Kick-off: rodless pneumatic linear drive, 500 mm stroke

Our customers build small handling machines that shuttle a gripper or pusher between two end positions. They have compressed air, and no room for a rod that extends. We need a rodless pneumatic drive with its own guide. Volume is 5,000 a year over all strokes; 500 mm comes first.

**Size.** At most 725 mm long in every slide position, 35 mm wide and 50 mm high, mountings included. At most 1.1 kg.

**Work**
- Filtered air, 2.5 to 8 bar. The body must bear 12 bar.
- At 6 bar, 48 N of thrust left for the load and the guide's friction, after the drag of the seals.
- 1.2 m/s with the bare slide, which the drive must stop by itself at both ends.
- 30 kg carried lying level. 3 kg lifted upright, its centre 20 mm from the slide's mounting face. State how fast each load may arrive at the ends.
- 300 N across the stroke, up, down or sideways, in line with the guide.
- Each end position can be set inward by at least 4 mm with the drive in the machine.

**Surroundings.** 5 to 60 °C, light dust, no greasing in service.

**What it must fit**
- M5 air ports at both ends. Machines are piped from different sides.
- Customers' tooling: M4 screws and 5 mm centring pins, in turn, in one row at a pitch of 10 mm.
- Round 4 mm position switches, which the user slides along the drive.
- A flat machine plate, with one M5 screw or two M3 screws at each end.

Valves, throttles, switches and guards belong to the machine. Processes and suppliers are open.

The designer's answer:

Heights are measured from the bore's axis unless stated otherwise.

**Getting 48 N out of the air**

1. **Bore 12 mm.** I estimate 12 N of drag from seals, band, cover and wipers, so the piston must give 60 N at 6 bar. That takes 60 / 0.6 = 100 mm². A 10 mm bore gives 47 N before any drag. A 12 mm bore has 113 mm² and gives 68 N, or 90 N at 8 bar. A 16 mm bore would give 121 N, which nobody asks for, in a larger section.

**Taking the force out through the side**

2. **A slotted barrel, not a magnetic coupling.** A magnetic carriage surrounds its tube, so the tube is held only at its ends. A 12/15 mm aluminium tube (I = 1,470 mm⁴) on a 625 mm span sags about 15 mm under 300 N, so it needs a separate rail. A slotted barrel can carry the rail in its own section. I estimate its I at 35,000 mm⁴, which gives 0.6 mm.

3. **The slot leans 45° to the front.** The rail is 14 mm wide and its middle lies 4.5 mm behind the bore, so it covers the top of the bore. An upright slot would open under it. Moving the rail clear of an upright slot would widen the slide. Leaning the slot brings the driver out in front of the rail, and everything stays within 30 mm.

4. **A soft band seals the slot from inside.** Pressure pushes it onto two bevelled seats. It is polyurethane, 1.2 mm thick over a 2.8 mm throat. At 12 bar each edge carries 1.2 × 2.8 / 2 = 1.7 N/mm, or 1.4 MPa of shear. A second strip with a hinged lip covers the slot against dust.

5. **The band dips under the driver between the two piston seals**, where there is no pressure. It goes down 5.9 mm on R30 arcs and a 19.5° slope, which takes 27 mm each way. That sets the piston's 54 mm body, and rings and seals bring it to 73 mm. An acetal diverter in the slot presses the band down and opens the cover.

6. **The driver is tight along the stroke and loose across it.** Fork and neck have 0.6 mm of room all round, so guide and bore don't fight. The neck is left 1.6 mm thick and 7 mm long. At a stop the fork sees at most 150 N: 90 N of thrust plus the piston's own mass. Bending where the neck enters the head is 150 × 9 / 13 = 104 MPa. I estimate 180 MPa in the R1 fillet, so it is hardened sintered steel.

**Carrying 300 N on an extruded rail**

7. **Plain acetal elements, not balls.** Balls would need hard tracks let into the aluminium. The two wings on the rail's top bear on about 2 × 2.3 × 46 = 210 mm², so 300 N down is 1.4 MPa. Friction at 0.1 costs about 30 N with 30 kg, which the thrust allows. A nose on each element hooks into a vee groove in the rail's flank. A brass wedge and two screws take out the play from above.

8. **The slide's body is an extruded 6061 section, 57 mm long.** Wipers and end plates bring it to 65 mm. The M4 threads and pin holes for tooling lie in one row over the rail.

**Stopping at the ends**

9. **Rubber buffers on M5 studs, not air cushions.** A cushion needs its own seals and valve in each cap. Each stud is turned with a key from the cap's outer face: 5 mm inward, 0.5 mm outward. The buffer takes an estimated 0.07 J. The bare slide (73 g) brings 0.5 × 0.073 × 1.2² = 0.053 J. The rubber stands 2.5 mm out of its head, and gives about 0.07 J / (300 / 2 − 90) N = 1.2 mm at a peak force of 300 N. At 1.5 mm it would be about twice as stiff, and its 360 N would yaw the slide by 5.4 N m, more than the 5 N m that I estimate the guide bears.

10. **Length.** 500 stroke + 65 slide + 2 × 14 for the stops + 2 × 16 for the caps = 625 mm. Feet make it 658 mm. At the end of the stroke the piston is still 2 mm from the bore plug, more than the 0.5 mm of setting and 1.2 mm of squeeze together.

**Air and switches**

11. Each cap has M5 ports in front, rear and end face. The rear one is open and the others are plugged. At 1.2 m/s the 3 mm passage sees 113 × 1.2 / 7.1 = 19 m/s. Hoses go only to the fixed caps. A magnet in the piston works switches in a groove along the barrel's front. The groove's mouth is 3 mm wide and the caps close its ends, so a fully round switch would go in only with a cap off. Near the left end, where the magnet never comes, the mouth is therefore milled out to 4.5 mm over 36 mm, which lets in switches up to 30 mm long. The drive has no cable.

**Making 5,000 a year in many strokes**

Only barrel, sealing band with its cords, and cover strip change with the stroke; all are cut from long stock.

- Barrel (6063): extruded with a web across the slot so that the die holds the bore round, then slit. Bore, seats and throat are sized together after it has sprung. One more cut opens the switch groove's mouth near the left end.
- Bands: extruded polyurethane, the sealing band round two steel cords.
- Caps: sawn from an extrusion and milled. Slide: sawn from an extrusion, milled and drilled.
- Piston, bore plugs, stop heads: turned; piston and plugs are then milled.
- Driver, band clamps, end plates: sintered, because each is one outline of constant thickness.
- Diverter, wear rings, sliding elements, band guide: moulded acetal. Lip seals and wipers: moulded polyurethane. Buffers: moulded nitrile rubber.
- Gib: drawn brass, sawn. Feet: stamped steel.
- Bought: screws, studs, nuts, dowels, pins, O-rings, magnet, port plugs, band cords.

**Putting it together round a closed slot**

1. Press the dowels into the barrel and the cover's bead into its groove.
2. Build the slide: pins, one wiper with its end plate, gib, elements, the other wiper with its end plate, driver, band guide. The plates' screws get only 0.05 N m, since they clamp soft wipers.
3. Fit magnet, wear rings and seals to the piston. Lay the band in its channel, press it down with the diverter, and set the driver's fork over both.
4. Grease, draw the band's long end through the bore, and run the unit in from the left through a tapered sleeve.
5. Turn the gib screws in until the slide drags, then back a quarter turn.
6. Push in the bore plugs, slip on the clamps, pull the band's tail with 5 N and tighten.
7. Fit stops and port plugs to the caps, screw the caps on, and set the stroke.
8. Leak-test, then tighten the feet standing on one flat plate.

For service, a cap comes off with three screws once its foot is removed. Buffers and band clamps are then within reach.

**Check against the brief**

| Target | Verdict |
|---|---|
| 500 mm stroke; ends set inward 4 mm | met: 500; 5 mm |
| 725 × 35 × 50 mm | met: 658 × 30 × 42.5 |
| 1.1 kg | met: 0.98 kg |
| 48 N at 6 bar | 68 − 12 = 56 N; the drag is to be tested |
| 2.5 bar supply | 28 N against 12 N of drag moves the bare slide; to be tested. 30 kg level needs 3.7 bar and 3 kg upright 4.3 bar; if the buyer wants them moved at 2.5 bar, the bore must grow |
| 1.2 m/s, stopped by itself | 0.053 of 0.07 J; the blow comes near to what the guide bears (see the weak spots); to be tested |
| 30 kg level | 30 + 12 = 42 N of 68; may arrive at 65 mm/s; to be tested |
| 3 kg upright | 29 weight + 12 drag + about 7 guide friction = 48 N of 68; 200 mm/s at the ends is too much for the guide as estimated (see the weak spots); to be tested |
| 300 N across | down, 1.4 MPa on the wings; sideways, 300 / (0.8 × 46) = 8 MPa on one nose; about 130 MPa estimated in the ledge under the gib; to be tested |
| 12 bar; 60 °C; dust; greased for life | to be tested |
| Ports, tooling, machine plate | met: M5 in three faces of each cap; M4 and 5 mm holes in turn at 10 mm; a 5.5 mm hole and two 3.4 mm slots in each foot |
| Round 4 mm switches | met: they go in where the mouth is 4.5 mm wide, and slide along the 4.2 mm groove |
| 5,000 a year | processes chosen for it; only three cut lengths and the cords change |

**Weak spots**

- The buffers are small. With 30 kg, 65 mm/s is a crawl; faster loads need shock absorbers in the machine.
- The stops stand 15 mm in front of the rail's middle, so a 300 N blow yaws the slide by up to 4.5 N m. That is only slightly less than the 5 N m that I estimate the guide bears. Both the guide and the buffers' stiffness are to be tested; if they fall short, the buffers must be longer and softer, and the barrel longer with them, as the piston has only 0.3 mm to spare before the bore plug. 3 kg coming down at 200 mm/s and 8 bar hits with about 330 N, as its weight adds to the thrust. That yaws the slide by up to 5 N m and also pitches it by 240 × 29 − 90 × 15 N mm = 5.6 N m. A lower speed must be worked out before release, or the machine needs shock absorbers.
- There is no brake. An upright load sinks when the air is vented. Valves belong to the machine, so the manual demands a piloted check valve with a hand vent in the lower cap's port of upright drives, which traps the air under the piston; it costs a pilot hose, and how far the load still sinks through leaks is to be tested. The buyer has yet to agree to this valve. Before anyone reaches into the slide's way or takes off the load or a cap, the load must be propped and this air let out.
- The barrel sags about 0.6 mm at mid-stroke under 300 N.
- Tooling screws may reach only 6 mm into the slide. The roof is 6.5 mm thick, and the rail lies 0.5 mm below it.

design.py (build123d, millimetres) builds the pieces and their assembly, and ends with product, the parts list, where each made piece names the folder of its shop programs. Its other words: bodies: what moves as one, the first standing still; joins: how the copies of a body hold; joints: a tree, each at 0 in the pose drawn; flexible: thin and springy; stops: copies that meet at the end of a range; order: each copy with the way it comes from, and how far; show: about six seconds of the product at work; stands: false if it is held, hung or bolted down; mounted: what a wall, door or bench holds; bends: pressed aside as the other moves; carries: the load of its use; yearly: how many are made in a year; spec: the ratings, loads, sizes and flows of such a product; drives: what moves each axis; tools: tool points with their payload. Part 1 of 2:

FILE: design.py
"""Rodless pneumatic linear drive: 12 mm bore, 500 mm stroke, plain guide, rubber stops, two feet.

X runs along the stroke and Y to the rear. Heights are measured from the bore's axis.
Pieces in the bore and the slot are drawn with the slot upright, and lean forward in the assembly.
"""

from math import cos, pi, radians, sin, sqrt, tan

from build123d import *


# The axis
BORE, STROKE, LENGTH = 12, 500, 625
AXIS_H = 18.5  # above the floor
SLIDE_AT = -72  # from mid-stroke
BAR, MAX_BAR, SPEED = 6, 8, 1200
ENDS = (-1, 1)

# Holes: pitch and tap drill of the metric coarse threads, clearance holes, lead-ins
PITCH = {2: 0.4, 2.5: 0.45, 3: 0.5, 4: 0.7, 5: 0.8}
CORE = {2: 1.6, 2.5: 2.05, 3: 2.5, 4: 3.3, 5: 4.2}
CLEAR_M2, CLOSE_M3, CLEAR_M3, CLEAR_M4, SINK_M2 = 2.2, 3.2, 3.4, 4.5, 4.5
LEAD_IN, REAM_STOCK, REAM_ROOM = 0.3, 0.2, 0.6

# End caps
CAP_L, CAP_W, CAP_BOTTOM, CAP_TOP, CAP_CHAMFER = 16, 30, -13.5, 21, 0.8
PORT, PORT_DEPTH, PORT_DRILLED, PORT_PLUG_L = 5, 5.5, 7.1, 4  # M5 x 0.8 pneumatic ports, ISO 16030
BOLT_Y, BOLT_HIGH, BOLT_LOW = 10.3, 6, -8
FOOT_SCREW, FOOT_SCREW_L, FOOT_THREAD = 4, 8, 7.2
FOOT_BOLTS = [(-BOLT_Y, BOLT_HIGH), (BOLT_Y, BOLT_LOW)]
CAP_BOLTS = [(BOLT_Y, BOLT_HIGH), (-BOLT_Y, BOLT_LOW), (3.5, 12.5)]  # behind the foot
CAP_SCREW, CAP_SCREW_L, CAP_THREAD, CBORE_D, CBORE_DEPTH = 3, 20, 8.5, 6, 3.5
PASSAGE, FRONT_PASSAGE = 3, 2.5  # from the ports to the chamber
POCKET_D, POCKET_DEPTH = 18, 5.1  # pilots on the bore plug's collar
DOWEL_AT, DOWEL_D, DOWEL_L, DOWEL_DEPTH = (7.5, 11), 3, 8, 4.2  # clocks the cap on the barrel
TAIL_AT, TAIL_W, TAIL_H, TAIL_DEPTH = 6.7, 6.4, 3.4, 12  # room for the band's tail

# Barrel
BARREL_L, BARREL_W, BARREL_BOTTOM = LENGTH - 2 * CAP_L, 29.5, -13
LEDGE, SHOULDER = 4.5, 9  # tops of the front and the rear wall
FRONT_BEVEL, REAR_BEVEL, REAR_BEVEL_H, CORNER_R = 2, 1, 2.5, 0.4
RAIL_Y, RAIL_W, RAIL_TOP, RAIL_FOOT, RAIL_RELIEF = 4.5, 14, 17, 10.5, 0.5
VEE_Z, VEE_W, VEE_DEPTH = 13.5, 3, 1.2
SENSOR_Y, SENSOR_Z, SENSOR_D, SENSOR_MOUTH = -12.5, -2.5, 4.2, 3  # C-slot for round 4 mm switches
ENTRY_AT, ENTRY_L, ENTRY_W = 26, 36, 4.5  # from the left end: here the mouth is milled out, to let the switches in
TUBE_WALL, OUTER_WALL, HOLLOW_Y, HOLLOW_TOP, HOLLOW_R = 3, 1.8, 4.3, 2.7, 1  # hollow behind the bore
RELIEF_Y, RELIEF_W, RELIEF_DEPTH = -2, 9, 3.5  # channel underneath
BORE_LEAD_IN = 0.5

# Slot, sealing band and cover strip; heights along the slot. Bore (H9), seats and throat are sized together after slitting.
SLOT_LEAN, SLOT_W, SLOT_FACE = 45, 3.2, BORE / 2 + TUBE_WALL  # under the cover strip
THROAT_W, THROAT_AT, THROAT_TOP, THROAT_END, THROAT_R = 2.8, 7, 7.7, 8.3, 0.5  # 0.6 clear of the driver's neck on each side
BAND_W, BAND_BACK, BAND_TOP, BAND_L = 4.8, 7.2, 8.4, BARREL_L + 22  # a tail of 6 stands out of each clamp
RIB_T, RIB_ROOM, BARB, BARB_AT = 0.4, 0.1, 0.15, 8.05  # two ribs hold the band on its seats before there is pressure
BAND_CORD, CORD_Y, CORD_Z = 0.4, 1.1, 6.55  # two steel cords: 16 kN of axial stiffness, so 5 N of drag stretch the band by 0.2
SKIVE_L = 14  # the ribs are taken off both ends, so that the clamps grip the band's whole width
BAND_EDGE = sqrt(BORE**2 - BAND_W**2) / 2
DIP, DIP_R, DIP_ANGLE = 5.9, 30, 19.5  # the band's way under the driver: an arc, a slope and an arc on each side
COVER_L = BARREL_L - 0.6
LIP_T, LIP_LAP = 0.4, 0.4  # the lip's free edge lies on a rebate before the slot
ANCHOR_AT, ANCHOR_W, BEAD_D, BEAD_AT = 2.3, 0.9, 1.2, 7.6

# Bore plug and band clamp
PLUG_D, PLUG_IN, PLUG_OUT = BORE - 0.1, 8, POCKET_DEPTH - 0.05
PILOT_D, PILOT_L, GATEWAY_D, GATEWAY_ANGLE = POCKET_D - 0.1, 1.2, 5, 50  # the collar, and its gap for the band
CORD, PLUG_RING, PLUG_GROOVE_D, PLUG_GROOVE_W, PLUG_GROOVE_AT = 1.5, 9.5, 9.6, 2.15, 4.5  # O-ring 9.5 x 1.5, squeezed 20%
FACE_RING, FACE_SEAT_D, FACE_SEAT_DEPTH = 4, 7.1, 1.1  # O-ring 4 x 1.5, squeezed 23%
CLAMP_D, CLAMP_BORE, CLAMP_L = POCKET_D - 0.4, PLUG_D + 0.1, POCKET_DEPTH - PILOT_L - 0.1
CLAMP_SQUEEZE, CLAMP_TRAVEL, CLAMP_SCREW, CLAMP_SCREW_L = 0.2, 0.5, 2, 2.5
GRIP_D, GRIP_W, GRIP_PITCH = 11.4, 0.8, 2  # two grooves in the plug, which the clamp presses the band into

# Piston
PISTON_L, PISTON_D, PISTON_BODY_L, HUB_L, WAIST_R, WEB_W = 73, 11.3, 54, 16, 6, 4.8
RING_D, RING_L, RING_SLIT, RING_CHAMFER = BORE - 0.1, 3, 2, 0.3  # split wear rings
RING_SEAT_D, RING_SEAT_L, LAND_D, LAND_L = 9.8, 3.2, 11, 1
SEAL_SEAT_D, SEAL_SEAT_L, COLLAR_D, NOSE_L, NOSE_DROP = 7, 3.8, 8.8, 1, 0.5
SEAL_D, SEAL_L, SEAL_HEEL, SEAL_LIP, SEAL_ROOT, SEAL_OVER, SEAL_UNDER = 11.8, 3.4, 1.6, 0.7, 0.8, 0.25, 0.2  # squeezed 15%
CHANNEL_W, CHANNEL_FLOOR, CHANNEL_R, CHEEK_TOP = 5.4, -0.8, 32, 4.1  # the floor stays clear of the band's edges
MAGNET_D, MAGNET_L, MAGNET_PLAY = 5, 5, 0.1  # poles along the stroke, 5 mT in the sensor groove

# Band diverter
DIVERTER_L, KEEL_T, TOE_T, TOE_R, DIVERTER_PLAY = 45, 1.2, 0.7, 0.3, 0.1
PLOUGH_L, PLOUGH_FLAT, PLOUGH_T, PLOUGH_TOP = 30, 12, 2.2, 12.3
SADDLE_L, SADDLE_W, SADDLE_KEY = 14, 6.8, 0.5

# Driver
DRIVER_L, DRIVER_PLAY, DRIVER_Y, HEAD_TOP = 7, 0.1, -11, 14
DRIVER_SCREW, DRIVER_SCREW_L = 3, 12
HEAD_FRONT, HEAD_REAR, HEAD_BOTTOM, HEAD_R, HEAD_TIGHT = -13.6, -8.2, 6.5, 0.3, 0.02
DRIVER_FLOAT = 0.6  # all round fork and neck; extrusion, guide and roll under load use 0.45 of it
FORK_D, FORK_GAP, FORK_CROWN, FORK_END = BORE - 2 * DRIVER_FLOAT, WEB_W + 2 * DRIVER_FLOAT, 3.6, -3
NECK_T, NECK_R = THROAT_W - 2 * DRIVER_FLOAT, 1

# Slide
SLIDE_L, SLIDE_W, SLIDE_BOTTOM, SLIDE_TOP, SLIDE_CHAMFER = 65, 30, 11.5, 24, 0.7
PLATE_T, WIPER_T, RAIL_GAP = 2.5, 1.5, 0.5
BODY_L = SLIDE_L - 2 * (PLATE_T + WIPER_T)
WIPER_TIGHT, WIPER_LIP, WIPER_EDGE, WIPER_ROOT = 0.1, 1, 0.25, 0.5
WIPER_HOLE = 2.6  # lets a wiper centre on the rail
ELEMENT_L, ELEMENT_T, ELEMENT_BOTTOM, ELEMENT_TOP, WING_W = BODY_L - 0.2, 1.3, 12.7, 19.2, 2.7  # sliding elements
ELEMENT_FREE, ELEMENT_ROOM, SEAT_BOTTOM = 0.3, 0.4, 12.5  # to the rail where they don't bear, and to the slide
ELEMENT_LEAD_L, ELEMENT_LEAD_ANGLE, TAB_W, TAB_T = 1.5, 20, 2, 0.8
HOOK_R = 2  # at the root of the slide's rear wall, and on the element's corner that lies in it
GREASE_POCKETS, GREASE_PITCH, GREASE_W, GREASE_DEPTH = 4, 10, 2, 0.4
DIMPLE_D, DIMPLE_DEPTH, DIMPLE_Z = 1.5, 0.3, 14.4  # in the element's back, which bears on nothing; it takes the gate's vestige
GUIDE_PLAY = 0.02  # as set by the gib, which takes up 0.4 either way
GIB_W, GIB_H, GIB_BEVEL, GIB_SOLE, GIB_LAND = 3.2, 2.8, 1.3, 2.5, ELEMENT_BOTTOM - SEAT_BOTTOM
GIB_SLOPE, GIB_ROOM, GIB_ROOT_R = 20, 0.65, 1  # the ramp that it lies on, and its groove
GIB_HOLES, GIB_SCREW, GIB_SCREW_L, GIB_POINT = [(side * 25, -6.3) for side in ENDS], 2.5, 8, 0.65  # the screws in these holes
GIB_THREAD, GIB_DRILLED = 10.5, 11.2  # these holes end in the ramp
GIB_RIB_W, GIB_RIB_H = 4, 1  # under the gib, behind the band guide
GIB_Y = RAIL_Y - RAIL_W / 2 - RAIL_GAP  # its toe
RECESS_W, RECESS_DEPTH, REAR_RECESS_Y, REAR_RECESS_DEPTH = 8, 3.5, 13, 2.5
NOTCH_W, NOTCH_RELIEF = DRIVER_L - HEAD_TIGHT, 2  # corner reliefs
HOLE_PITCH, CENTRING_D, CENTRING_DEPTH, LOAD_THREAD = 10, 5, 3, 4  # 5 H7 for centring pins, and M4 for load screws that reach 6 deep
CENTRING_HOLES = [(k * HOLE_PITCH, RAIL_Y) for k in (-1.5, 0.5)]
LOAD_HOLES = [(-x, y) for x, y in CENTRING_HOLES]
SMALL_HOLES, SMALL_THREAD, SMALL_DEPTH = [(x, -9) for x in (-22.5, 7)], 3, 6
PIN_HOLES, PIN_D, PIN_L, PIN_SUNK = [(side * 16, -10.5) for side in ENDS], 2.5, 16, 0.5  # the band guide's pins, their length
RIDGE_D, RIDGE_W = 2.65, 0.5  # of these grooved pins, ISO 8740
END_HOLES = [(RAIL_Y + side * 6.5, 21) for side in ENDS]
END_SCREW, END_SCREW_L, END_THREAD = 2, 8, 4.8

# Band guide
GUIDE_L, GUIDE_GAP, SHOE_CHAMFER, DRAFT = 63, 0.7, 0.7, 1
GUIDE_WALL, GUIDE_FILLET, GUIDE_FLANGE, GUIDE_REAR, SHOE_T = 1.2, 0.5, -10.4, -3.2, 1.3
BOSS_D, BOSS_H = 4.4, 3
PAD_L, PAD_W, PAD_TIP_L, PAD_TIP_W, PAD_PRESS = 1, 3.4, 0.4, 1.6, 0.1  # on each shoe, over the slot

# Stops
STOP_Y, STOP_Z, STOP_AF, LOCK_NUT_H, JAM_NUT_H, BUFFER_D, BUFFER_OUT, BUFFER_R = -10.5, 15, 8, 4, 2.5, 6.4, 2.5, 0.4
STOP_THREAD, STUD_L, STOP_RESERVE = 5, 25, 0.5  # each stop can be set 0.5 outward and 5 inward
BUFFER_IN, BUFFER_FOOT_D, BUFFER_GRIP, BUFFER_MOUTH = 1.5, 7.1, 0.2, 0.2  # a dovetail keeps the buffer in the head
STOP_HEAD_L = (BARREL_L - STROKE - SLIDE_L) / 2 - LOCK_NUT_H - STOP_RESERVE - JAM_NUT_H - BUFFER_OUT

# Feet; heights from the floor
FOOT_T, FOOT_R, FOOT_W, FOOT_L, FOOT_CORNER = 2, 1.6, 29.5, 16.5, 1.5
FOOT_SHOULDER, FOOT_TOP, FOOT_TAB_W, FOOT_COVE, FOOT_WINDOW = 29, 35, 14, 3, 11
FOOT_HOLE_X, FOOT_HOLE_D, FOOT_SLOT_L, FOOT_SLOT_W = 11, 5.5, 7, CLEAR_M3  # for one M5 or two M3 into the machine


# Features that several pieces share


def both_sides(half, middle=0):
    """A symmetric outline from its rear half, listed from the bottom up."""
    return [(middle + y, z) for y, z in half] + [(middle - y, z) for y, z in reversed(half)]


def across(x, side):
    """The plane across the stroke at x, facing +X or -X."""
    return Plane((x, 0, 0), x_dir=(0, 1, 0), z_dir=(side, 0, 0))


def on_end(x, side, points):
    """Places at the points (y, z) of an end face that looks toward +X or -X."""
    return [across(x, side).location * Pos(y, side * z) for y, z in points]


def drill_depth(thread, depth):
    return depth + 3 * PITCH[thread]


def tapped_hole(thread, depth, drilled=None):
    """A blind tapped hole with a chamfered mouth, at the current locations."""
    CounterSinkHole(thread / 2, thread / 2 + LEAD_IN, depth, 90)
    Hole(CORE[thread] / 2, drilled or drill_depth(thread, depth))


def reamed_hole(d, depth):
    """A blind reamed hole with a chamfered mouth, drilled a little deeper, at the current locations."""
    CounterSinkHole(d / 2, d / 2 + LEAD_IN, depth, 90)
    Hole((d - REAM_STOCK) / 2, depth + REAM_ROOM)


def chamfered_mouth(d, size):
    """The lead-in of a wide bore, at the current locations."""
    Cone(d / 2 - size, d / 2 + size, 2 * size, align=(Align.CENTER, Align.CENTER, Align.MAX), mode=Mode.SUBTRACT)


def turned(points):
    """The half section (x, radius) of a round piece, to be revolved about X."""
    with BuildSketch() as half:
        Polygon(*points, align=None)
    return half.sketch


def nearest(corners, *points):
    return [corners.sort_by_distance(point)[0] for point in points]


def on_seat(y):
    """The point of the band's seat bevel that lies so far from the slot's middle."""
    return y, BAND_EDGE + (THROAT_AT - BAND_EDGE) * (BAND_W - 2 * y) / (BAND_W - THROAT_W)


def dip_bend(r):
    """How far an arc of the band's way runs along the stroke, and how far it rises."""
    return r * sin(radians(DIP_ANGLE)), r * (1 - cos(radians(DIP_ANGLE)))


def rail_outline(gap, bottom):
    """The rear half of the rail with its vee groove, grown by the gap."""
    flank, floor, slack = RAIL_W / 2 + gap, RAIL_W / 2 - VEE_DEPTH + gap, gap * tan(radians(22.5))
    mouth, root = VEE_W / 2 - slack, VEE_W / 2 - VEE_DEPTH - slack
    return [(flank, bottom), (flank, VEE_Z - mouth), (floor, VEE_Z - root), (floor, VEE_Z + root), (flank, VEE_Z + mouth), (flank, RAIL_TOP + gap)]


def slot_face_y(z, gap=0):
    """Where the slanted face round the slot passes that height."""
    return (z * cos(radians(SLOT_LEAN)) - SLOT_FACE - gap) / sin(radians(SLOT_LEAN))


# The fixed link


def cover_anchor():
    """Lip, leg and bead of the cover strip; the barrel has the same room."""
    edge = -SLOT_W / 2 - LIP_LAP
    with BuildSketch() as anchor:
        with Locations((edge, SLOT_FACE)):
            Rectangle(ANCHOR_AT + ANCHOR_W - edge, LIP_T, align=(Align.MIN, Align.MAX))
        with Locations((ANCHOR_AT, BEAD_AT)):
            Rectangle(ANCHOR_W, SLOT_FACE - BEAD_AT, align=Align.MIN)
        with Locations((ANCHOR_AT + BEAD_D / 2, BEAD_AT)):
            Circle(BEAD_D / 2)
    return anchor.sketch


def bore_section():
    """The bore with its slot upright: two seats for the band, and a throat that is bevelled and rounded both ways."""
    throat = [on_seat(THROAT_W / 2), (THROAT_W / 2, THROAT_TOP)]
    with BuildSketch() as section:
        Polygon(*both_sides([on_seat(BAND_W / 2), *throat, (SLOT_W / 2, THROAT_END), (SLOT_W / 2, SLOT_FACE)]), align=None)
        fillet(nearest(section.vertices(), *both_sides(throat)), THROAT_R)
        Circle(BORE / 2)
    return section.sketch


def barrel_section():
    side, neck = BARREL_W / 2, RAIL_W / 2 - RAIL_RELIEF
    rail = both_sides([(neck, SHOULDER), (neck, RAIL_FOOT - RAIL_RELIEF), *rail_outline(0, RAIL_FOOT)], RAIL_Y)
    relief = both_sides([(RELIEF_W / 2, BARREL_BOTTOM), (RELIEF_W / 2, BARREL_BOTTOM + RELIEF_DEPTH)], RELIEF_Y)
    with BuildSketch() as hollow:
        with Locations((HOLLOW_Y, BARREL_BOTTOM + OUTER_WALL)):
            Rectangle(side - OUTER_WALL - HOLLOW_Y, HOLLOW_TOP - BARREL_BOTTOM - OUTER_WALL, align=Align.MIN)
        Circle(SLOT_FACE, mode=Mode.SUBTRACT)
        fillet(hollow.vertices(), HOLLOW_R)
    with BuildSketch() as section:
        Polygon(
            (FRONT_BEVEL - side, BARREL_BOTTOM), *reversed(relief), (side - REAR_BEVEL, BARREL_BOTTOM), (side, BARREL_BOTTOM + REAR_BEVEL_H),
            (side, SHOULDER - REAR_BEVEL_H), (side - REAR_BEVEL, SHOULDER), *rail,
            (slot_face_y(SHOULDER), SHOULDER), (slot_face_y(LEDGE), LEDGE), (-side, LEDGE), (-side, BARREL_BOTTOM + FRONT_BEVEL),
            align=None,
        )
        fillet(section.vertices(), CORNER_R)
        add(bore_section(), rotation=SLOT_LEAN, mode=Mode.SUBTRACT)
        Polygon(*[(slot_face_y(z, -LIP_T), z) for z in (LEDGE, BORE / 2)], (-SLOT_FACE, BORE / 2), (-SLOT_FACE, LEDGE), align=None, mode=Mode.SUBTRACT)
        add(cover_anchor(), rotation=SLOT_LEAN, mode=Mode.SUBTRACT)
        add(hollow.sketch, mode=Mode.SUBTRACT)
        with Locations((SENSOR_Y, SENSOR_Z)):
            Circle(SENSOR_D / 2, mode=Mode.SUBTRACT)
            Rectangle(SENSOR_D, SENSOR_MOUTH, align=(Align.MAX, Align.CENTER), mode=Mode.SUBTRACT)
    return section.sketch


def make_barrel():
    section = Plane.YZ * barrel_section()
    with BuildPart() as barrel:
        extrude(section, BARREL_L / 2, both=True)
        with BuildSketch(Plane.XZ.offset(-SENSOR_Y)):
            with Locations((ENTRY_AT - BARREL_L / 2, SENSOR_Z)):
                SlotOverall(ENTRY_L, ENTRY_W)
        extrude(amount=SENSOR_D, mode=Mode.SUBTRACT)
        for side in ENDS:
            with Locations(*on_end(side * BARREL_L / 2, side, CAP_BOLTS)):
                tapped_hole(CAP_SCREW, CAP_THREAD)
            with Locations(*on_end(side * BARREL_L / 2, side, [DOWEL_AT])):
                CounterSinkHole(DOWEL_D / 2, DOWEL_D / 2 + LEAD_IN, DOWEL_DEPTH, 90)
            with Locations(*on_end(side * BARREL_L / 2, side, [(0, 0)])):
                chamfered_mouth(BORE, BORE_LEAD_IN)
    return barrel.part


def band_section():
    """Its hollow underside completes the bore, and runs out in two thin edges on the seats. The ribs bend inward by their
    barbs' height to pass the slot's throat, and the diverter's keel runs between them, on the band's back."""
    outer, crest = THROAT_W / 2 - RIB_ROOM, THROAT_W / 2 + BARB
    rib = [on_seat(outer), (outer, THROAT_TOP - BARB), (crest, BARB_AT), (outer, BAND_TOP), (outer - RIB_T, BAND_TOP), (outer - RIB_T, BAND_BACK)]
    with BuildSketch() as section:
        Polygon(*both_sides([on_seat(BAND_W / 2), *rib]), align=None)
        Circle(BORE / 2, mode=Mode.SUBTRACT)
        with Locations(*both_sides([(CORD_Y, CORD_Z)])):
            Circle(BAND_CORD / 2, mode=Mode.SUBTRACT)
    return section.sketch


def make_sealing_band():
    """98 Shore A. Straight, as it is extruded round its cords; the diverter leads it under the driver as the piston passes."""
    section = Plane.YZ * band_section()
    with BuildPart() as band:
        extrude(section, BAND_L / 2, both=True)
        with Locations(*[(side * BAND_L / 2, 0, BAND_BACK) for side in ENDS]):
            Box(2 * SKIVE_L, BAND_W, BAND_TOP, align=(Align.CENTER, Align.CENTER, Align.MIN), mode=Mode.SUBTRACT)
    return band.part


def make_cover_strip():
    """Shut, as it is extruded; the diverter's plough holds the lip open round the driver."""
    section = Plane.YZ * cover_anchor()
    with BuildPart() as cover:
        extrude(section, COVER_L / 2, both=True)
    return cover.part


def cap_section():
    with BuildSketch() as section:
        with Locations((0, (CAP_BOTTOM + CAP_TOP) / 2)):
            Rectangle(CAP_W, CAP_TOP - CAP_BOTTOM)
        chamfer(section.vertices(), CAP_CHAMFER)
    return section.sketch


def make_right_cap():
    """The face toward the barrel is x = 0."""
    section = Plane.YZ * cap_section()
    with BuildPart() as cap:
        extrude(section, CAP_L)
        with Locations(*on_end(0, -1, [(0, 0)])):
            Hole(POCKET_D / 2, POCKET_DEPTH)
            chamfered_mouth(POCKET_D, LEAD_IN)
            Hole(PASSAGE / 2, CAP_L / 2)
        with BuildSketch(Plane.YZ.rotated((SLOT_LEAN, 0, 0))):
            with Locations((0, TAIL_AT)):
                SlotOverall(TAIL_W, TAIL_H)
        extrude(amount=TAIL_DEPTH, mode=Mode.SUBTRACT)
        with Locations(*on_end(0, -1, [DOWEL_AT])):
            reamed_hole(DOWEL_D, DOWEL_DEPTH)
        with Locations(*on_end(CAP_L, 1, [(0, 0)])):
            tapped_hole(PORT, PORT_DEPTH, PORT_DRILLED)
            Hole(PASSAGE / 2, CAP_L / 2)
        for side, passage in ((-1, FRONT_PASSAGE), (1, PASSAGE)):
            with Locations(Plane((CAP_L / 2, side * CAP_W / 2, 0), z_dir=(0, side, 0))):
                tapped_hole(PORT, PORT_DEPTH, PORT_DRILLED)
                Hole(passage / 2, CAP_W / 2)
        with Locations(*on_end(CAP_L, 1, CAP_BOLTS)):
            CounterBoreHole(CLEAR_M3 / 2, CBORE_D / 2, CBORE_DEPTH)
        with Locations(*on_end(CAP_L, 1, FOOT_BOLTS)):
            tapped_hole(FOOT_SCREW, FOOT_THREAD)
        with Locations(*on_end(0, -1, [(STOP_Y, STOP_Z)]), *on_end(CAP_L, 1, [(STOP_Y, STOP_Z)])):
            CounterSinkHole(STOP_THREAD / 2, STOP_THREAD / 2 + LEAD_IN, CAP_L, 90)
    return cap.part


def make_left_cap():
    right = make_right_cap()
    with BuildPart() as cap:
        add(right)
        mirror(about=Plane.YZ, mode=Mode.REPLACE)
    return cap.part


def plug_profile():
    """From the end in the bore to the face against the cap; the barrel's end is x = 0."""
    r, collar, clamp = PLUG_D / 2, PILOT_D / 2, PILOT_L + CLAMP_L / 2
    groove = lambda x, w, d: [(x - w / 2, r), (x - w / 2, d / 2), (x + w / 2, d / 2), (x + w / 2, r)]
    return [
        (-PLUG_IN, r - NOSE_DROP), (NOSE_L - PLUG_IN, r), *groove(-PLUG_GROOVE_AT, PLUG_GROOVE_W, PLUG_GROOVE_D),
        (0, r), (0, collar), (PILOT_L, collar), (PILOT_L, r),
        *groove(clamp - GRIP_PITCH / 2, GRIP_W, GRIP_D), *groove(clamp + GRIP_PITCH / 2, GRIP_W, GRIP_D), (PLUG_OUT - LEAD_IN, r), (PLUG_OUT, r - LEAD_IN),
    ]


def make_bore_plug():
    """Its collar stops on the barrel's end and centres the cap, whose pocket then squeezes the O-ring in its face."""
    with BuildPart() as plug:
        revolve(turned([(-PLUG_IN, PASSAGE / 2), *plug_profile(), (PLUG_OUT, PASSAGE / 2)]), Axis.X)
        with Locations(across(PLUG_OUT, 1)):
            Hole(FACE_SEAT_D / 2, FACE_SEAT_DEPTH)
        with BuildSketch(Plane.YZ):
            with BuildLine(mode=Mode.PRIVATE):
                way = CenterArc((0, 0), (BORE + GATEWAY_D) / 2, 90 - GATEWAY_ANGLE / 2, GATEWAY_ANGLE)
            SlotArc(way, GATEWAY_D)
        extrude(amount=PILOT_L, mode=Mode.SUBTRACT)
    return plug.part


def clamp_section():
    jaw = [(y, z - CLAMP_SQUEEZE) for y, z in (on_seat(BAND_W / 2), (THROAT_W / 2, BAND_BACK))]
    with BuildSketch() as section:
        Circle(CLAMP_D / 2)
        with Locations((0, -CLAMP_TRAVEL / 2)):
            SlotCenterToCenter(CLAMP_TRAVEL, CLAMP_BORE, rotation=90, mode=Mode.SUBTRACT)
        Polygon(*both_sides(jaw), align=None, mode=Mode.SUBTRACT)
    return section.sketch


def make_band_clamp():
    """A ring with an oblong bore, which slips loose over plug and band. Its set screw bears on the plug and so draws the ring
    down on the band, which is held by its tail at 5 N meanwhile."""
    section = Plane.YZ * clamp_section()
    with BuildPart() as clamp:
        extrude(section, CLAMP_L / 2, both=True)
        with Locations((0, 0, -CLAMP_D / 2)):
            Hole(CLAMP_SCREW / 2, CLAMP_D / 2)
    return clamp.part


def hexagon_blank(length):
    """Hexagon bar with both ends chamfered to the flats, from x = 0 on."""
    r, corner = STOP_AF / 2, STOP_AF / 2 + 1
    rise = (corner - r) * tan(radians(30))
    with BuildPart() as blank:
        with BuildSketch(Plane.YZ):
            RegularPolygon(r, 6, major_radius=False)
        extrude(amount=length)
        revolve(turned([(0, 0), (0, r), (rise, corner), (length - rise, corner), (length, r), (length, 0)]), Axis.X, mode=Mode.INTERSECT)
    return blank.part


def buffer_seat():
    """A dovetail with a chamfered mouth, from x = 0 inward."""
    neck = (BUFFER_D - BUFFER_GRIP) / 2
    return [(0, neck + BUFFER_MOUTH), (BUFFER_MOUTH, neck), (BUFFER_IN, (BUFFER_FOOT_D - BUFFER_GRIP) / 2)]


def make_stop_head():
    """The buffer's seat opens at x = 0."""
    blank = hexagon_blank(STOP_HEAD_L)
    with BuildPart() as head:
        add(blank)
        revolve(turned([(0, 0), *buffer_seat(), (BUFFER_IN, 0)]), Axis.X, mode=Mode.SUBTRACT)
        with Locations(across(STOP_HEAD_L, 1)):
            CounterSinkHole(STOP_THREAD / 2, STOP_THREAD / 2 + LEAD_IN, STOP_HEAD_L, 90)
    return head.part


def make_buffer():
    """90 Shore A. Under the permitted 0.07 J and the thrust together it gives 1.2, under a third of its height, at 300 N."""
    with BuildPart() as buffer:
        revolve(turned([(-BUFFER_OUT, 0), (-BUFFER_OUT, BUFFER_D / 2), (0, BUFFER_D / 2), (BUFFER_IN, BUFFER_FOOT_D / 2), (BUFFER_IN, 0)]), Axis.X)
        fillet(buffer.edges().filter_by(GeomType.CIRCLE).sort_by(Axis.X)[0], BUFFER_R)
    return buffer.part


def foot_upright():
    """Seen along the stroke: shoulders that clear the stop's stud, and a tab between them."""
    side, tab = FOOT_W / 2, FOOT_TAB_W / 2
    with BuildSketch() as upright:
        Polygon(*both_sides([(side, 0), (side, FOOT_SHOULDER), (tab, FOOT_SHOULDER), (tab, FOOT_TOP)]), align=None)
        fillet([v for v in upright.vertices() if v.Y == FOOT_SHOULDER and abs(v.X) == tab], FOOT_COVE)
        fillet([v for v in upright.vertices() if v.Y == FOOT_TOP or (v.Y == FOOT_SHOULDER and abs(v.X) == side)], FOOT_CORNER)
        with Locations((0, AXIS_H)):
            Circle(FOOT_WINDOW / 2, mode=Mode.SUBTRACT)
        with Locations(*both_sides([(BOLT_Y, AXIS_H + BOLT_LOW), (BOLT_Y, AXIS_H + BOLT_HIGH)])):
            Circle(CLEAR_M4 / 2, mode=Mode.SUBTRACT)
    return upright.sketch


def make_foot():
    """It stands on z = 0, with its back at x = 0."""
    upright = Plane.YZ * foot_upright()
    with BuildPart() as foot:
        with BuildSketch(Plane.XZ) as angle:
            Polygon((0, 0), (FOOT_L, 0), (FOOT_L, FOOT_T), (FOOT_T, FOOT_T), (FOOT_T, FOOT_TOP), (0, FOOT_TOP), align=None)
            fillet(angle.vertices().sort_by_distance((FOOT_T, FOOT_T))[0], FOOT_R)
            fillet(angle.vertices().sort_by_distance((0, 0))[0], FOOT_R + FOOT_T)
        extrude(amount=FOOT_W / 2, both=True)
        extrude(upright, FOOT_L, dir=(1, 0, 0), mode=Mode.INTERSECT)
        fillet(foot.edges().filter_by(Axis.Z).group_by(Axis.X)[-1], FOOT_CORNER)
        with BuildSketch():
            with Locations((FOOT_HOLE_X, 0)):
                Circle(FOOT_HOLE_D / 2)
            with Locations((FOOT_HOLE_X, -BOLT_Y), (FOOT_HOLE_X, BOLT_Y)):
                SlotOverall(FOOT_SLOT_L, FOOT_SLOT_W)
        extrude(amount=FOOT_T, mode=Mode.SUBTRACT)
    return foot.part


# The moving link


def piston_profile():
    """One end, outward from the body: wear ring's groove, land, seal's groove and the collar that keeps the seal."""
    r, body, end = LAND_D / 2, PISTON_BODY_L / 2, PISTON_L / 2
    land = body + RING_SEAT_L
    groove = land + LAND_L
    collar = groove + SEAL_SEAT_L
    return [
        (body, PISTON_D / 2), (body, RING_SEAT_D / 2), (land, RING_SEAT_D / 2), (land, r), (groove - LEAD_IN, r), (groove, r - LEAD_IN),
        (groove, SEAL_SEAT_D / 2), (collar, SEAL_SEAT_D / 2), (collar, COLLAR_D / 2), (end - NOSE_L, COLLAR_D / 2), (end, COLLAR_D / 2 - NOSE_DROP),
    ]


def ramp_corners():
    """Outward from the hub's edge: down at 45 degrees into the waist, up the ramp's cone, and over its arc to the wear ring."""
    r, hub, body, slope = PISTON_D / 2, HUB_L / 2, PISTON_BODY_L / 2, tan(radians(DIP_ANGLE))
    run, rise = dip_bend(DIP_R)
    depth = (rise + (body - run - hub) * slope) / (1 + slope)
    return [(hub, r), (hub + depth, r - depth), (body - run, r - rise), (body, r)]


def make_piston():
    """The two round ramps lift the band by the middle of its hollow underside, and so leave its sealing edges free."""
    hub, waist, cone, shoulder = ramp_corners()
    with BuildPart() as piston:
        with BuildSketch() as half:
            with BuildLine():
                Polyline(*piston_profile(), (PISTON_L / 2, 0), (0, 0), (0, PISTON_D / 2), hub, waist, cone)
                RadiusArc(cone, shoulder, DIP_R)
            make_face()
            fillet(nearest(half.vertices(), waist), WAIST_R)
            mirror(about=Plane.YZ)
        revolve(axis=Axis.X)
        with Locations((0, 0, CHANNEL_FLOOR + CHANNEL_R)):
            Cylinder(CHANNEL_R, CHANNEL_W, rotation=(90, 0, 0), mode=Mode.SUBTRACT)
        with Locations((0, 0, CHEEK_TOP)):  # the diverter's seat
            Box(2 * waist[0], PISTON_D, PISTON_D, align=(Align.CENTER, Align.CENTER, Align.MIN), mode=Mode.SUBTRACT)
        with Locations(*[(0, side * (WEB_W + PISTON_D) / 2, 0) for side in ENDS]):  # notches for the driver's fork
            Box(DRIVER_L + DRIVER_PLAY, PISTON_D, PISTON_D, mode=Mode.SUBTRACT)
        with Locations(across(PISTON_L / 2, 1)):
            CounterSinkHole((MAGNET_D + MAGNET_PLAY) / 2, (MAGNET_D + MAGNET_PLAY) / 2 + LEAD_IN, MAGNET_L, 90)
    return piston.part


def diverter_outline():
    """Seen from the side. Each toe runs in the slot, between the band's back and the cover's shut lip."""
    belly, r, end = BAND_BACK - DIP, DIP_R - (BAND_BACK - BORE / 2), DIVERTER_L / 2
    run, rise = dip_bend(r)
    toe = belly + rise + (end - run) * tan(radians(DIP_ANGLE))
    tips = both_sides([(end, toe), (end, toe + TOE_T)])
    with BuildSketch() as outline:
        with BuildLine():
            Polyline(*both_sides([(run, belly + rise), *tips[:2], (PLOUGH_FLAT / 2, PLOUGH_TOP)]))
            ThreePointArc((-run, belly + rise), (0, belly), (run, belly + rise))
        make_face()
        fillet(nearest(outline.vertices(), *tips), TOE_R)
    return outline.sketch


def make_band_diverter():
    """A blade in the slot, on each side of the driver. Its keel leads the band down under the fork, and its plough lifts the
    cover's lip clear of the neck. Its saddle sits on the piston's cheeks, and the bore keeps it there."""
    outline = Plane.XZ * diverter_outline()
    with BuildPart() as diverter:
        with BuildSketch(Plane.XY.offset(BAND_TOP)):
            Polygon(*both_sides([(PLOUGH_FLAT / 2, -PLOUGH_T / 2), (PLOUGH_L / 2, -KEEL_T / 2), (PLOUGH_L / 2, KEEL_T / 2), (PLOUGH_FLAT / 2, PLOUGH_T / 2)]), align=None)
        extrude(amount=PLOUGH_TOP - BAND_TOP)
        extrude(outline, PLOUGH_T, both=True, mode=Mode.INTERSECT)
        extrude(outline, KEEL_T / 2, both=True)
        with BuildSketch(Plane.YZ):
            key = CHANNEL_W / 2 - DIVERTER_PLAY
            Polygon(*both_sides([(key, CHEEK_TOP - SADDLE_KEY), (key, CHEEK_TOP), (SADDLE_W / 2, CHEEK_TOP), (SADDLE_W / 2, BORE / 2)]), align=None)
            Circle(BORE / 2 - DIVERTER_PLAY, mode=Mode.INTERSECT)
        extrude(amount=SADDLE_L / 2, both=True)
        with Locations((0, 0, FORK_CROWN - DRIVER_FLOAT)):
            Box(DRIVER_L + 2 * DIVERTER_PLAY, BORE, BORE, align=(Align.CENTER, Align.CENTER, Align.MIN), mode=Mode.SUBTRACT)
    return diverter.part


def make_wear_ring():
    """Slit, so that it bends open over the land, at 0.9% of strain, and springs into its groove."""
    with BuildPart() as ring:
        with BuildSketch(Plane.YZ):
            Circle(RING_D / 2)
            Circle(RING_SEAT_D / 2, mode=Mode.SUBTRACT)
        extrude(amount=RING_L / 2, both=True)
        chamfer(ring.edges().filter_by(GeomType.CIRCLE), RING_CHAMFER)
        Box(RING_L, RING_SLIT, RING_D, align=(Align.CENTER, Align.CENTER, Align.MAX), mode=Mode.SUBTRACT)
    return ring.part


def seal_profile():
    """A U-cup as moulded, heel at x = 0: both lips stand proud of what they press on."""
    inner, outer = SEAL_SEAT_D / 2, SEAL_D / 2
    low, high, middle = inner - SEAL_UNDER, BORE / 2 + SEAL_OVER, (inner + outer) / 2
    return [
        (0, inner), (0, outer), (SEAL_L, high), (SEAL_L, high - SEAL_LIP), (SEAL_HEEL, middle + SEAL_ROOT / 2),
        (SEAL_HEEL, middle - SEAL_ROOT / 2), (SEAL_L, low + SEAL_LIP), (SEAL_L, low),
    ]


def make_lip_seal():
    with BuildPart() as seal:
        revolve(turned(seal_profile()), Axis.X)
    return seal.part


def driver_section():
    """A fork over the diverter, the band and the piston's web, a neck through the slot, and a head under the slide."""
    foot = sqrt(FORK_D**2 - NECK_T**2) / 2
    with BuildSketch() as fork:
        Circle(FORK_D / 2)
        with Locations((0, FORK_CROWN)):
            SlotOverall(2 * FORK_D, FORK_GAP, rotation=90, align=(Align.MAX, Align.CENTER), mode=Mode.SUBTRACT)
        with Locations((0, FORK_END)):
            Rectangle(FORK_D, FORK_D, align=(Align.CENTER, Align.MAX), mode=Mode.SUBTRACT)
        chamfer(fork.vertices().group_by(Axis.Y)[0].sort_by_distance((0, 0))[:2], LEAD_IN)
        with Locations((0, FORK_CROWN)):
            Rectangle(NECK_T, -DRIVER_Y / sin(radians(SLOT_LEAN)) - FORK_CROWN, align=(Align.CENTER, Align.MIN))
        fillet(nearest(fork.vertices(), *both_sides([(NECK_T / 2, foot)])), NECK_R)
    with BuildSketch() as section:
        Polygon((HEAD_FRONT, HEAD_TOP), (HEAD_FRONT, HEAD_BOTTOM), (-HEAD_BOTTOM, HEAD_BOTTOM), (HEAD_REAR, -HEAD_REAR), (HEAD_REAR, HEAD_TOP), align=None)
        fillet(nearest(section.vertices(), (HEAD_FRONT, HEAD_TOP), (HEAD_FRONT, HEAD_BOTTOM), (HEAD_REAR, HEAD_TOP)), HEAD_R)
        add(fork.sketch, rotation=SLOT_LEAN)
        fillet(nearest(section.vertices(), (-HEAD_BOTTOM, HEAD_BOTTOM), (HEAD_REAR, -HEAD_REAR)), NECK_R)
    return section.sketch


def make_driver():
    """At a stop, thrust and the piston's mass put up to 150 N on the fork: 180 MPa in the neck's fillet, against a fatigue limit of 250.
    The notch in the slide grips the head's ground ends, so that the screw takes no twist."""
    section = Plane.YZ * driver_section()
    with BuildPart() as driver:
        extrude(section, DRIVER_L / 2, both=True)
        with Locations((0, DRIVER_Y, HEAD_TOP)):
            CounterSinkHole(DRIVER_SCREW / 2, DRIVER_SCREW / 2 + LEAD_IN, HEAD_TOP - HEAD_BOTTOM, 90)
    return driver.part


def slide_outline(opening):
    """The outside that slide, wipers and end plates share, less their opening for the rail (its rear half)."""
    with BuildSketch() as outline:
        with Locations((0, SLIDE_BOTTOM)):
            Rectangle(SLIDE_W, SLIDE_TOP - SLIDE_BOTTOM, align=(Align.CENTER, Align.MIN))
        chamfer(outline.vertices().group_by(Axis.Y)[-1], SLIDE_CHAMFER)
        Polygon(*both_sides(opening, RAIL_Y), align=None, mode=Mode.SUBTRACT)
    return outline.sketch


def on_gib_ramp(run):
    """The point of the gib's ramp that lies so far in front of its toe."""
    return -run, run * tan(radians(GIB_SLOPE)) - GIB_LAND


def slide_section():
    """A pocket on each side of the rail. The rear sliding element sits on a 45 degree seat, and the front one on the gib.
    The gib lies on a ramp, so that the ledge under it thickens toward its root."""
    mouth, back, wing = RAIL_W / 2 + RAIL_GAP, RAIL_W / 2 + ELEMENT_T + ELEMENT_ROOM, RAIL_W / 2 - WING_W - ELEMENT_ROOM
    outline = slide_outline([(mouth, SHOULDER), (mouth, SEAT_BOTTOM), (back, SEAT_BOTTOM + back - mouth), (back, ELEMENT_TOP), (wing, ELEMENT_TOP), (wing, RAIL_TOP + RAIL_GAP)])
    root, roof = on_gib_ramp(GIB_W + GIB_ROOM), GIB_H + GIB_ROOM
    with BuildSketch() as groove:
        Polygon(on_gib_ramp(0), (0, roof), (root[0], roof), root, align=None)
        fillet(nearest(groove.vertices(), root), GIB_ROOT_R)
        fillet(nearest(groove.vertices(), (root[0], roof)), CORNER_R)
    with BuildSketch() as section:
        add(outline)
        fillet(nearest(section.vertices(), (RAIL_Y + back, ELEMENT_TOP)), HOOK_R)
        with Locations((RAIL_Y - mouth, SLIDE_BOTTOM)):
            Polygon((0, 0), (-GIB_RIB_W - GIB_RIB_H, 0), (-GIB_RIB_W, -GIB_RIB_H), (0, -GIB_RIB_H), align=None)
        with Locations((GIB_Y, SEAT_BOTTOM)):
            add(groove.sketch, mode=Mode.SUBTRACT)
    return section.sketch


def make_slide():
    section = Plane.YZ * slide_section()
    top = Plane.XY.offset(SLIDE_TOP)
    with BuildPart() as slide:
        extrude(section, BODY_L / 2, both=True)
        for y, side, depth in ((DRIVER_Y, -1, RECESS_DEPTH), (REAR_RECESS_Y, 1, REAR_RECESS_DEPTH)):
            with BuildSketch(top):
                with Locations((0, y + side * RECESS_W / 2)):
                    SlotCenterToCenter(RECESS_W, RECESS_W, rotation=90)
            extrude(amount=-depth, mode=Mode.SUBTRACT)
        with BuildSketch(Plane.XY.offset(HEAD_TOP)):  # the driver's head is pressed into this notch, against its end
            with Locations((0, HEAD_REAR)):
                Rectangle(NOTCH_W, SLIDE_W, align=(Align.CENTER, Align.MAX))
            with Locations(*both_sides([((NOTCH_W - NOTCH_RELIEF) / 2, HEAD_REAR)])):
                Circle(NOTCH_RELIEF / 2)
        extrude(amount=SLIDE_BOTTOM - GIB_RIB_H - HEAD_TOP, mode=Mode.SUBTRACT)
        with BuildSketch(Plane.XZ.offset(-HEAD_REAR)):
            Polygon(*both_sides([(NOTCH_W / 2 + LEAD_IN, SLIDE_BOTTOM), (NOTCH_W / 2, SLIDE_BOTTOM + LEAD_IN)]), align=None)
        extrude(amount=SLIDE_W, mode=Mode.SUBTRACT)
        with Locations(top):
            with Locations((0, DRIVER_Y)):
                Hole(CLOSE_M3 / 2)
            with Locations(*CENTRING_HOLES):
                reamed_hole(CENTRING_D, CENTRING_DEPTH)
            with Locations(*LOAD_HOLES):
                CounterSinkHole(LOAD_THREAD / 2, CENTRING_D / 2, None, 90)
            with Locations(*SMALL_HOLES):
                tapped_hole(SMALL_THREAD, SMALL_DEPTH)
            with Locations(*GIB_HOLES):
                Hole(GIB_SCREW / 2, GIB_THREAD)
                Hole(CORE[GIB_SCREW] / 2, GIB_DRILLED)
            with Locations(*PIN_HOLES):
                CounterSinkHole(PIN_D / 2, PIN_D / 2 + LEAD_IN, None, 90)
        with Locations(*on_end(-BODY_L / 2, -1, END_HOLES), *on_end(BODY_L / 2, 1, END_HOLES)):
            tapped_hole(END_SCREW, END_THREAD)
    return slide.part


def element_section():
    """Outward from the rail's flank. It bears like a dovetail, with its wing on the rail's top and its nose under the
    vee's upper flank. The gib wedges the front one up and inward, and so takes out the play of both, both ways."""
    free, seat = ELEMENT_FREE, SEAT_BOTTOM - RAIL_GAP
    tip, upper, lower = free - VEE_DEPTH, VEE_Z + VEE_W / 2 - GUIDE_PLAY * sqrt(2), VEE_Z - VEE_W / 2 + free * sqrt(2)
    with BuildSketch() as section:
        Polygon(
            (lower - ELEMENT_BOTTOM, ELEMENT_BOTTOM), (ELEMENT_BOTTOM - seat, ELEMENT_BOTTOM), (ELEMENT_T, seat + ELEMENT_T), (ELEMENT_T, ELEMENT_TOP),
            (-WING_W, ELEMENT_TOP), (-WING_W, RAIL_TOP), (free, RAIL_TOP), (free, upper + free), (tip, upper + tip), (tip, lower - tip),
            align=None,
        )
        fillet(nearest(section.vertices(), (ELEMENT_T, ELEMENT_TOP)), HOOK_R)
    return section.sketch


def make_sliding_element():
    """Its ends lead the rail in. A tab at each passes through the wiper to the end plate, and keeps it in the slide off the rail."""
    section = Plane.YZ * element_section()
    with BuildPart() as element:
        extrude(section, ELEMENT_L / 2, both=True)
        for side in ENDS:
            with BuildSketch(Plane.YZ.offset(side * (ELEMENT_L / 2 - ELEMENT_LEAD_L))):
                Polygon(*both_sides(rail_outline(0, SHOULDER), -RAIL_W / 2), align=None)
            extrude(amount=side * ELEMENT_LEAD_L, taper=-ELEMENT_LEAD_ANGLE, mode=Mode.SUBTRACT)
        with Locations((0, -WING_W, ELEMENT_TOP)):
            Box(ELEMENT_L + 2 * WIPER_T, TAB_W, TAB_T, align=(Align.CENTER, Align.MIN, Align.MAX))
        with Locations(Plane((0, ELEMENT_T, DIMPLE_Z), z_dir=(0, 1, 0))):
            Hole(DIMPLE_D / 2, DIMPLE_DEPTH)
        with Locations((0, ELEMENT_FREE, RAIL_TOP + GREASE_DEPTH)):  # grease pockets across wing and nose
            with GridLocations(GREASE_PITCH, 0, GREASE_POCKETS, 1):
                Box(GREASE_W, WING_W + ELEMENT_FREE, RAIL_TOP + GREASE_DEPTH - VEE_Z, align=(Align.CENTER, Align.MAX, Align.MAX), mode=Mode.SUBTRACT)
    return element.part


def gib_section():
    """A wedge, from the top of its toe. One bevel lies under the front sliding element, and the screws' points bear on the other."""
    with BuildSketch() as section:
        Polygon(
            on_gib_ramp(0), (0, 0), (-GIB_BEVEL, GIB_BEVEL), (-GIB_BEVEL, GIB_H), (GIB_BEVEL - GIB_W, GIB_H), (-GIB_W, GIB_H - GIB_BEVEL), on_gib_ramp(GIB_SOLE),
            align=None,
        )
    return section.sketch


def make_gib():
    section = Plane.YZ * gib_section()
    with BuildPart() as gib:
        extrude(section, ELEMENT_L / 2, both=True)
    return gib.part


def end_section(opening, hole):
    outline = slide_outline(opening)
    with BuildSketch() as section:
        add(outline)
        with Locations(*END_HOLES):
            Circle(hole / 2, mode=Mode.SUBTRACT)
    return section.sketch


def round_rail(x, out):
    """The rail's outline at x, with its top and both flanks moved out by so much."""
    half = [(y + out, z + out * (z == RAIL_TOP)) for y, z in rail_outline(0, SHOULDER)]
    with BuildSketch(Plane.YZ.offset(x)) as outline:
        Polygon(*both_sides(half, RAIL_Y), align=None)
    return outline.sketch


def make_wiper():
    """85 Shore A. Its thin lip is tight on the rail and folds either way; it keeps dirt out and the grease in."""
    section = Plane.YZ * end_section([(WING_W, SHOULDER), (WING_W, VEE_Z)], WIPER_HOLE)
    half = [(WIPER_EDGE / 2, -WIPER_TIGHT), (WIPER_ROOT / 2, WIPER_LIP - WIPER_TIGHT), (WIPER_T / 2, WIPER_LIP)]
    opening = [round_rail(x, out) for x, out in [(-x, out) for x, out in reversed(half)] + half]
    with BuildPart() as wiper:
        extrude(section, WIPER_T / 2, both=True)
        loft(opening, ruled=True, mode=Mode.SUBTRACT)
        with Locations(*[(0, RAIL_Y + side * (RAIL_W / 2 - WING_W + TAB_W / 2), ELEMENT_TOP - TAB_T / 2) for side in ENDS]):
            Box(WIPER_T, TAB_W + 2 * WIPER_TIGHT, TAB_T + WIPER_TIGHT, mode=Mode.SUBTRACT)
    return wiper.part


def plate_section():
    return end_section([(RAIL_W / 2 + RAIL_GAP, SHOULDER), (RAIL_W / 2 + RAIL_GAP, RAIL_TOP + RAIL_GAP)], CLEAR_M2)


def make_right_plate():
    """It meets the stop's buffer. The face toward the slide is x = 0."""
    section = Plane.YZ * plate_section()
    with BuildPart() as plate:
        extrude(section, PLATE_T, dir=(1, 0, 0))
        with Locations(*on_end(PLATE_T, 1, END_HOLES)):
            CounterSinkHole(CLEAR_M2 / 2, SINK_M2 / 2, PLATE_T, 90)
    return plate.part


def make_left_plate():
    right = make_right_plate()
    with BuildPart() as plate:
        add(right)
        mirror(about=Plane.YZ, mode=Mode.REPLACE)
    return plate.part

def guide_room():
    """The hollow under the band guide's flange, open to the rear."""
    with BuildPart() as room:
        with BuildSketch(Plane.XY.offset(SLIDE_BOTTOM - GUIDE_WALL)):
            with Locations((0, GUIDE_WALL - SLIDE_W / 2)):
                Rectangle(GUIDE_L - 2 * SHOE_T, SLIDE_W, align=(Align.CENTER, Align.MIN))
        extrude(amount=-SLIDE_BOTTOM, taper=-DRAFT)
        fillet(room.edges() - room.edges().group_by(Axis.Z)[0], GUIDE_FILLET)
    return room.part


def make_band_guide():
    """A skirt under the slide's front, over the open length of the cover. A pad on the shoe at each end presses the lip shut again."""
    front, high, gap = -SLIDE_W / 2, SHOULDER + GUIDE_GAP, DRIVER_L / 2 + GUIDE_GAP
    top, height, from_front = Plane.XY.offset(SLIDE_BOTTOM), SLIDE_BOTTOM - LEDGE - GUIDE_GAP, (Align.CENTER, Align.MIN)
    room = guide_room()
    with BuildPart() as guide:
        with BuildSketch(top):
            with Locations((0, front)):
                Rectangle(GUIDE_L, GUIDE_REAR - front, align=from_front)
        extrude(amount=-height, taper=DRAFT)
        chamfer(guide.edges().filter_by(Axis.Y).group_by(Axis.Z)[0], SHOE_CHAMFER)
        add(room, mode=Mode.SUBTRACT)
        with BuildSketch(top):  # open behind the flange and round the driver's head
            for y, length in ((GUIDE_FLANGE, GUIDE_L - 2 * (SHOE_T + GUIDE_FILLET)), (front + GUIDE_WALL, 2 * gap)):
                with Locations((0, y)):
                    Rectangle(length, SLIDE_W, align=from_front)
        extrude(amount=-height, mode=Mode.SUBTRACT)
        with BuildSketch(top):
            with Locations(*PIN_HOLES):
                Circle(BOSS_D / 2)
        extrude(amount=-BOSS_H, taper=DRAFT)
        with Locations(*[(x, y, SLIDE_BOTTOM) for x, y in PIN_HOLES]):
            CounterSinkHole(PIN_D / 2, PIN_D / 2 + LEAD_IN, height, 90)
        with BuildSketch(Plane.YZ):  # the shoes follow the barrel
            Polygon((slot_face_y(LEDGE, GUIDE_GAP), LEDGE), (0, LEDGE), (0, high), (slot_face_y(high, GUIDE_GAP), high), align=None)
        extrude(amount=GUIDE_L, both=True, mode=Mode.SUBTRACT)
        for side in ENDS:
            for level, length, width in ((SLOT_FACE + GUIDE_GAP, PAD_L, PAD_W), (SLOT_FACE - PAD_PRESS, PAD_TIP_L, PAD_TIP_W)):
                with BuildSketch(Plane.XY.rotated((SLOT_LEAN, 0, 0)).offset(level)):
                    with Locations((side * (GUIDE_L - SHOE_T) / 2, 0)):
                        Rectangle(length, width)
            loft()
    return guide.part


# Standard parts


def socket(across_flats, z, depth):
    """A hexagon socket, sunk from that height."""
    with BuildSketch(Plane.XY.offset(z)) as hexagon:
        RegularPolygon(across_flats / 2, 6, major_radius=False)
    extrude(hexagon.sketch, -depth, mode=Mode.SUBTRACT)


def shank(d, length):
    with BuildPart() as rod:
        Cylinder(d / 2, length, align=(Align.CENTER, Align.CENTER, Align.MAX))
        chamfer(rod.edges().sort_by(Axis.Z)[0], 0.12 * d)
    return rod.part


def make_socket_screw(d, length):
    """ISO 4762."""
    head, key = {3: (5.5, 2.5), 4: (7, 3)}[d]
    with BuildPart() as screw:
        Cylinder(head / 2, d, align=(Align.CENTER, Align.CENTER, Align.MIN))
        chamfer(screw.edges().sort_by(Axis.Z)[-1], 0.1 * d)
        add(shank(d, length))
        socket(key, d, 0.55 * d)
    return screw.part


def make_end_screw():
    """ISO 10642."""
    with BuildPart() as screw:
        Cone(END_SCREW / 2, SINK_M2 / 2, (SINK_M2 - END_SCREW) / 2, align=(Align.CENTER, Align.CENTER, Align.MAX))
        add(shank(END_SCREW, END_SCREW_L))
        socket(1.3, 0, 0.9)
    return screw.part


def make_set_screw(d, length):
    """ISO 4026."""
    with BuildPart() as screw:
        add(shank(d, length))
        socket(d / 2, 0, 0.39 * length)
    return screw.part


def make_gib_screw():
    """ISO 4027, with its cone point on z = 0."""
    with BuildPart() as screw:
        Cylinder(GIB_SCREW / 2, GIB_SCREW_L, align=(Align.CENTER, Align.CENTER, Align.MIN))
        chamfer(screw.edges().sort_by(Axis.Z)[0], (GIB_SCREW - GIB_POINT) / 2)
        socket(1.3, GIB_SCREW_L, 2)
    return screw.part


def make_band_cord():
    with BuildPart() as cord:
        Cylinder(BAND_CORD / 2, BAND_L, rotation=(0, 90, 0))
    return cord.part


def make_nut(height):
    """DIN 934, or the thin one of ISO 4035."""
    blank = hexagon_blank(height).rotate(Axis.Y, -90).rotate(Axis.Z, 90)
    with BuildPart() as nut:
        add(blank)
        Hole(STOP_THREAD / 2)
    return nut.part


def make_o_ring(bore):
    with BuildPart() as ring:
        Torus((bore + CORD) / 2, CORD / 2)
    return ring.part


def make_disc(d, length):
    with BuildPart() as disc:
        Cylinder(d / 2, length, align=(Align.CENTER, Align.CENTER, Align.MIN))
        chamfer(disc.edges().filter_by(GeomType.CIRCLE), 0.15)
    return disc.part


def make_guide_pin():
    """Three ridges, thrown up by its grooves, bite into plain holes."""
    body = make_disc(PIN_D, PIN_L)
    with BuildPart() as pin:
        add(body)
        with BuildSketch(Plane.XY.offset(LEAD_IN)):
            with PolarLocations((RIDGE_D - RIDGE_W) / 2, 3):
                Circle(RIDGE_W / 2)
        extrude(amount=PIN_L - 2 * LEAD_IN)
    return pin.part


BARREL_END, CAP_END, STOP_FACE = BARREL_L / 2, LENGTH / 2, (STROKE + SLIDE_L) / 2

if __name__ == "__main__":
    fixed, moving, lean = Pos(0, 0, AXIS_H), Pos(SLIDE_AT, 0, AXIS_H), Rot(SLOT_LEAN, 0, 0)
    outward = {-1: Rot(0, 0, 180), 1: Rot(0, 0, 0)}
    stop = fixed * Pos(0, STOP_Y, STOP_Z) * Rot(30, 0, 0)

    def ends(x, points=((0, 0),)):
        """Places at both ends for a standard part, its axis pointing outward."""
        return [place for side in ENDS for place in on_end(side * x, side, points)]

    plug, clamp, foot, head, buffer = make_bore_plug(), make_band_clamp(), make_foot(), make_stop_head(), make_buffer()
    ring, seal, element, wiper = make_wear_ring(), make_lip_seal(), make_sliding_element(), make_wiper()
    cap_screw, foot_screw = make_socket_screw(CAP_SCREW, CAP_SCREW_L), make_socket_screw(FOOT_SCREW, FOOT_SCREW_L)
    clamp_screw, port_plug, stud = make_set_screw(CLAMP_SCREW, CLAMP_SCREW_L), make_set_screw(PORT, PORT_PLUG_L), make_set_screw(STOP_THREAD, STUD_L)
    plug_ring, face_ring, lock_nut, jam_nut = make_o_ring(PLUG_RING), make_o_ring(FACE_RING), make_nut(LOCK_NUT_H), make_nut(JAM_NUT_H)
    pin, end_screw, gib_screw, cord, dowel = make_guide_pin(), make_end_screw(), make_gib_screw(), make_band_cord(), make_disc(DOWEL_D, DOWEL_L)
    clamp_x, head_x, gib_back = BARREL_END + PILOT_L + CLAMP_L / 2, STOP_FACE + BUFFER_OUT, SEAT_BOTTOM + GIB_H - GIB_BEVEL

    assembly = Compound(children=[
        fixed * make_barrel(),  # Barrel-1
        fixed * lean * make_sealing_band(),  # Sealing band-1
        *[fixed * lean * Pos(0, s * CORD_Y, CORD_Z) * cord for s in ENDS],  # Band cord
        fixed * lean * make_cover_strip(),  # Cover strip-1
        fixed * Pos(-BARREL_END, 0, 0) * make_left_cap(),  # Left cap-1
        fixed * Pos(BARREL_END, 0, 0) * make_right_cap(),  # Right cap-1
        *[fixed * place * dowel for place in ends(BARREL_END - DOWEL_L / 2, [DOWEL_AT])],  # Cap dowel
        *[fixed * lean * outward[s] * Pos(BARREL_END, 0, 0) * plug for s in ENDS],  # Bore plug
        *[fixed * place * plug_ring for place in ends(BARREL_END - PLUG_GROOVE_AT)],  # Plug O-ring
        *[fixed * place * face_ring for place in ends(BARREL_END + (POCKET_DEPTH + PLUG_OUT - FACE_SEAT_DEPTH) / 2)],  # Face O-ring
        *[fixed * lean * Pos(s * clamp_x, 0, 0) * clamp for s in ENDS],  # Band clamp
        *[fixed * lean * Pos(s * clamp_x, 0, -PLUG_D / 2 - CLAMP_SCREW_L) * Rot(180, 0, 0) * clamp_screw for s in ENDS],  # Clamp screw
        *[fixed * place * cap_screw for place in ends(CAP_END - CBORE_DEPTH, CAP_BOLTS)],  # Cap screw
        *[fixed * Pos(s * (CAP_END - CAP_L / 2), LEAD_IN - CAP_W / 2, 0) * Rot(90, 0, 0) * port_plug for s in ENDS],  # Port plug
        *[fixed * place * port_plug for place in ends(CAP_END - LEAD_IN)],  # Port plug
        *[stop * place * stud for place in ends(head_x + BUFFER_IN + STUD_L)],  # Stop stud
        *[stop * place * lock_nut for place in ends(BARREL_END - LOCK_NUT_H)],  # Lock nut
        *[stop * place * jam_nut for place in ends(head_x + STOP_HEAD_L)],  # Jam nut
        *[stop * outward[s] * Pos(head_x, 0, 0) * head for s in ENDS],  # Stop head
        *[stop * outward[s] * Pos(head_x, 0, 0) * buffer for s in ENDS],  # Buffer
        *[outward[s] * Pos(CAP_END, 0, 0) * foot for s in ENDS],  # Foot
        *[fixed * place * foot_screw for place in ends(CAP_END + FOOT_T, FOOT_BOLTS)],  # Foot screw
        moving * lean * make_piston(),  # Piston-1
        *[moving * lean * Pos(s * (PISTON_BODY_L + RING_SEAT_L) / 2, 0, 0) * ring for s in ENDS],  # Wear ring
        *[moving * outward[s] * Pos(PISTON_BODY_L / 2 + RING_SEAT_L + LAND_L, 0, 0) * seal for s in ENDS],  # Lip seal
        moving * across(PISTON_L / 2 - MAGNET_L, 1).location * make_disc(MAGNET_D, MAGNET_L),  # Magnet-1
        moving * lean * make_band_diverter(),  # Band diverter-1
        moving * make_driver(),  # Driver-1
        moving * make_slide(),  # Slide-1
        *[moving * Pos(0, RAIL_Y, 0) * outward[s] * Pos(0, RAIL_W / 2, 0) * element for s in ENDS],  # Sliding element
        moving * Pos(0, GIB_Y, SEAT_BOTTOM) * make_gib(),  # Gib-1
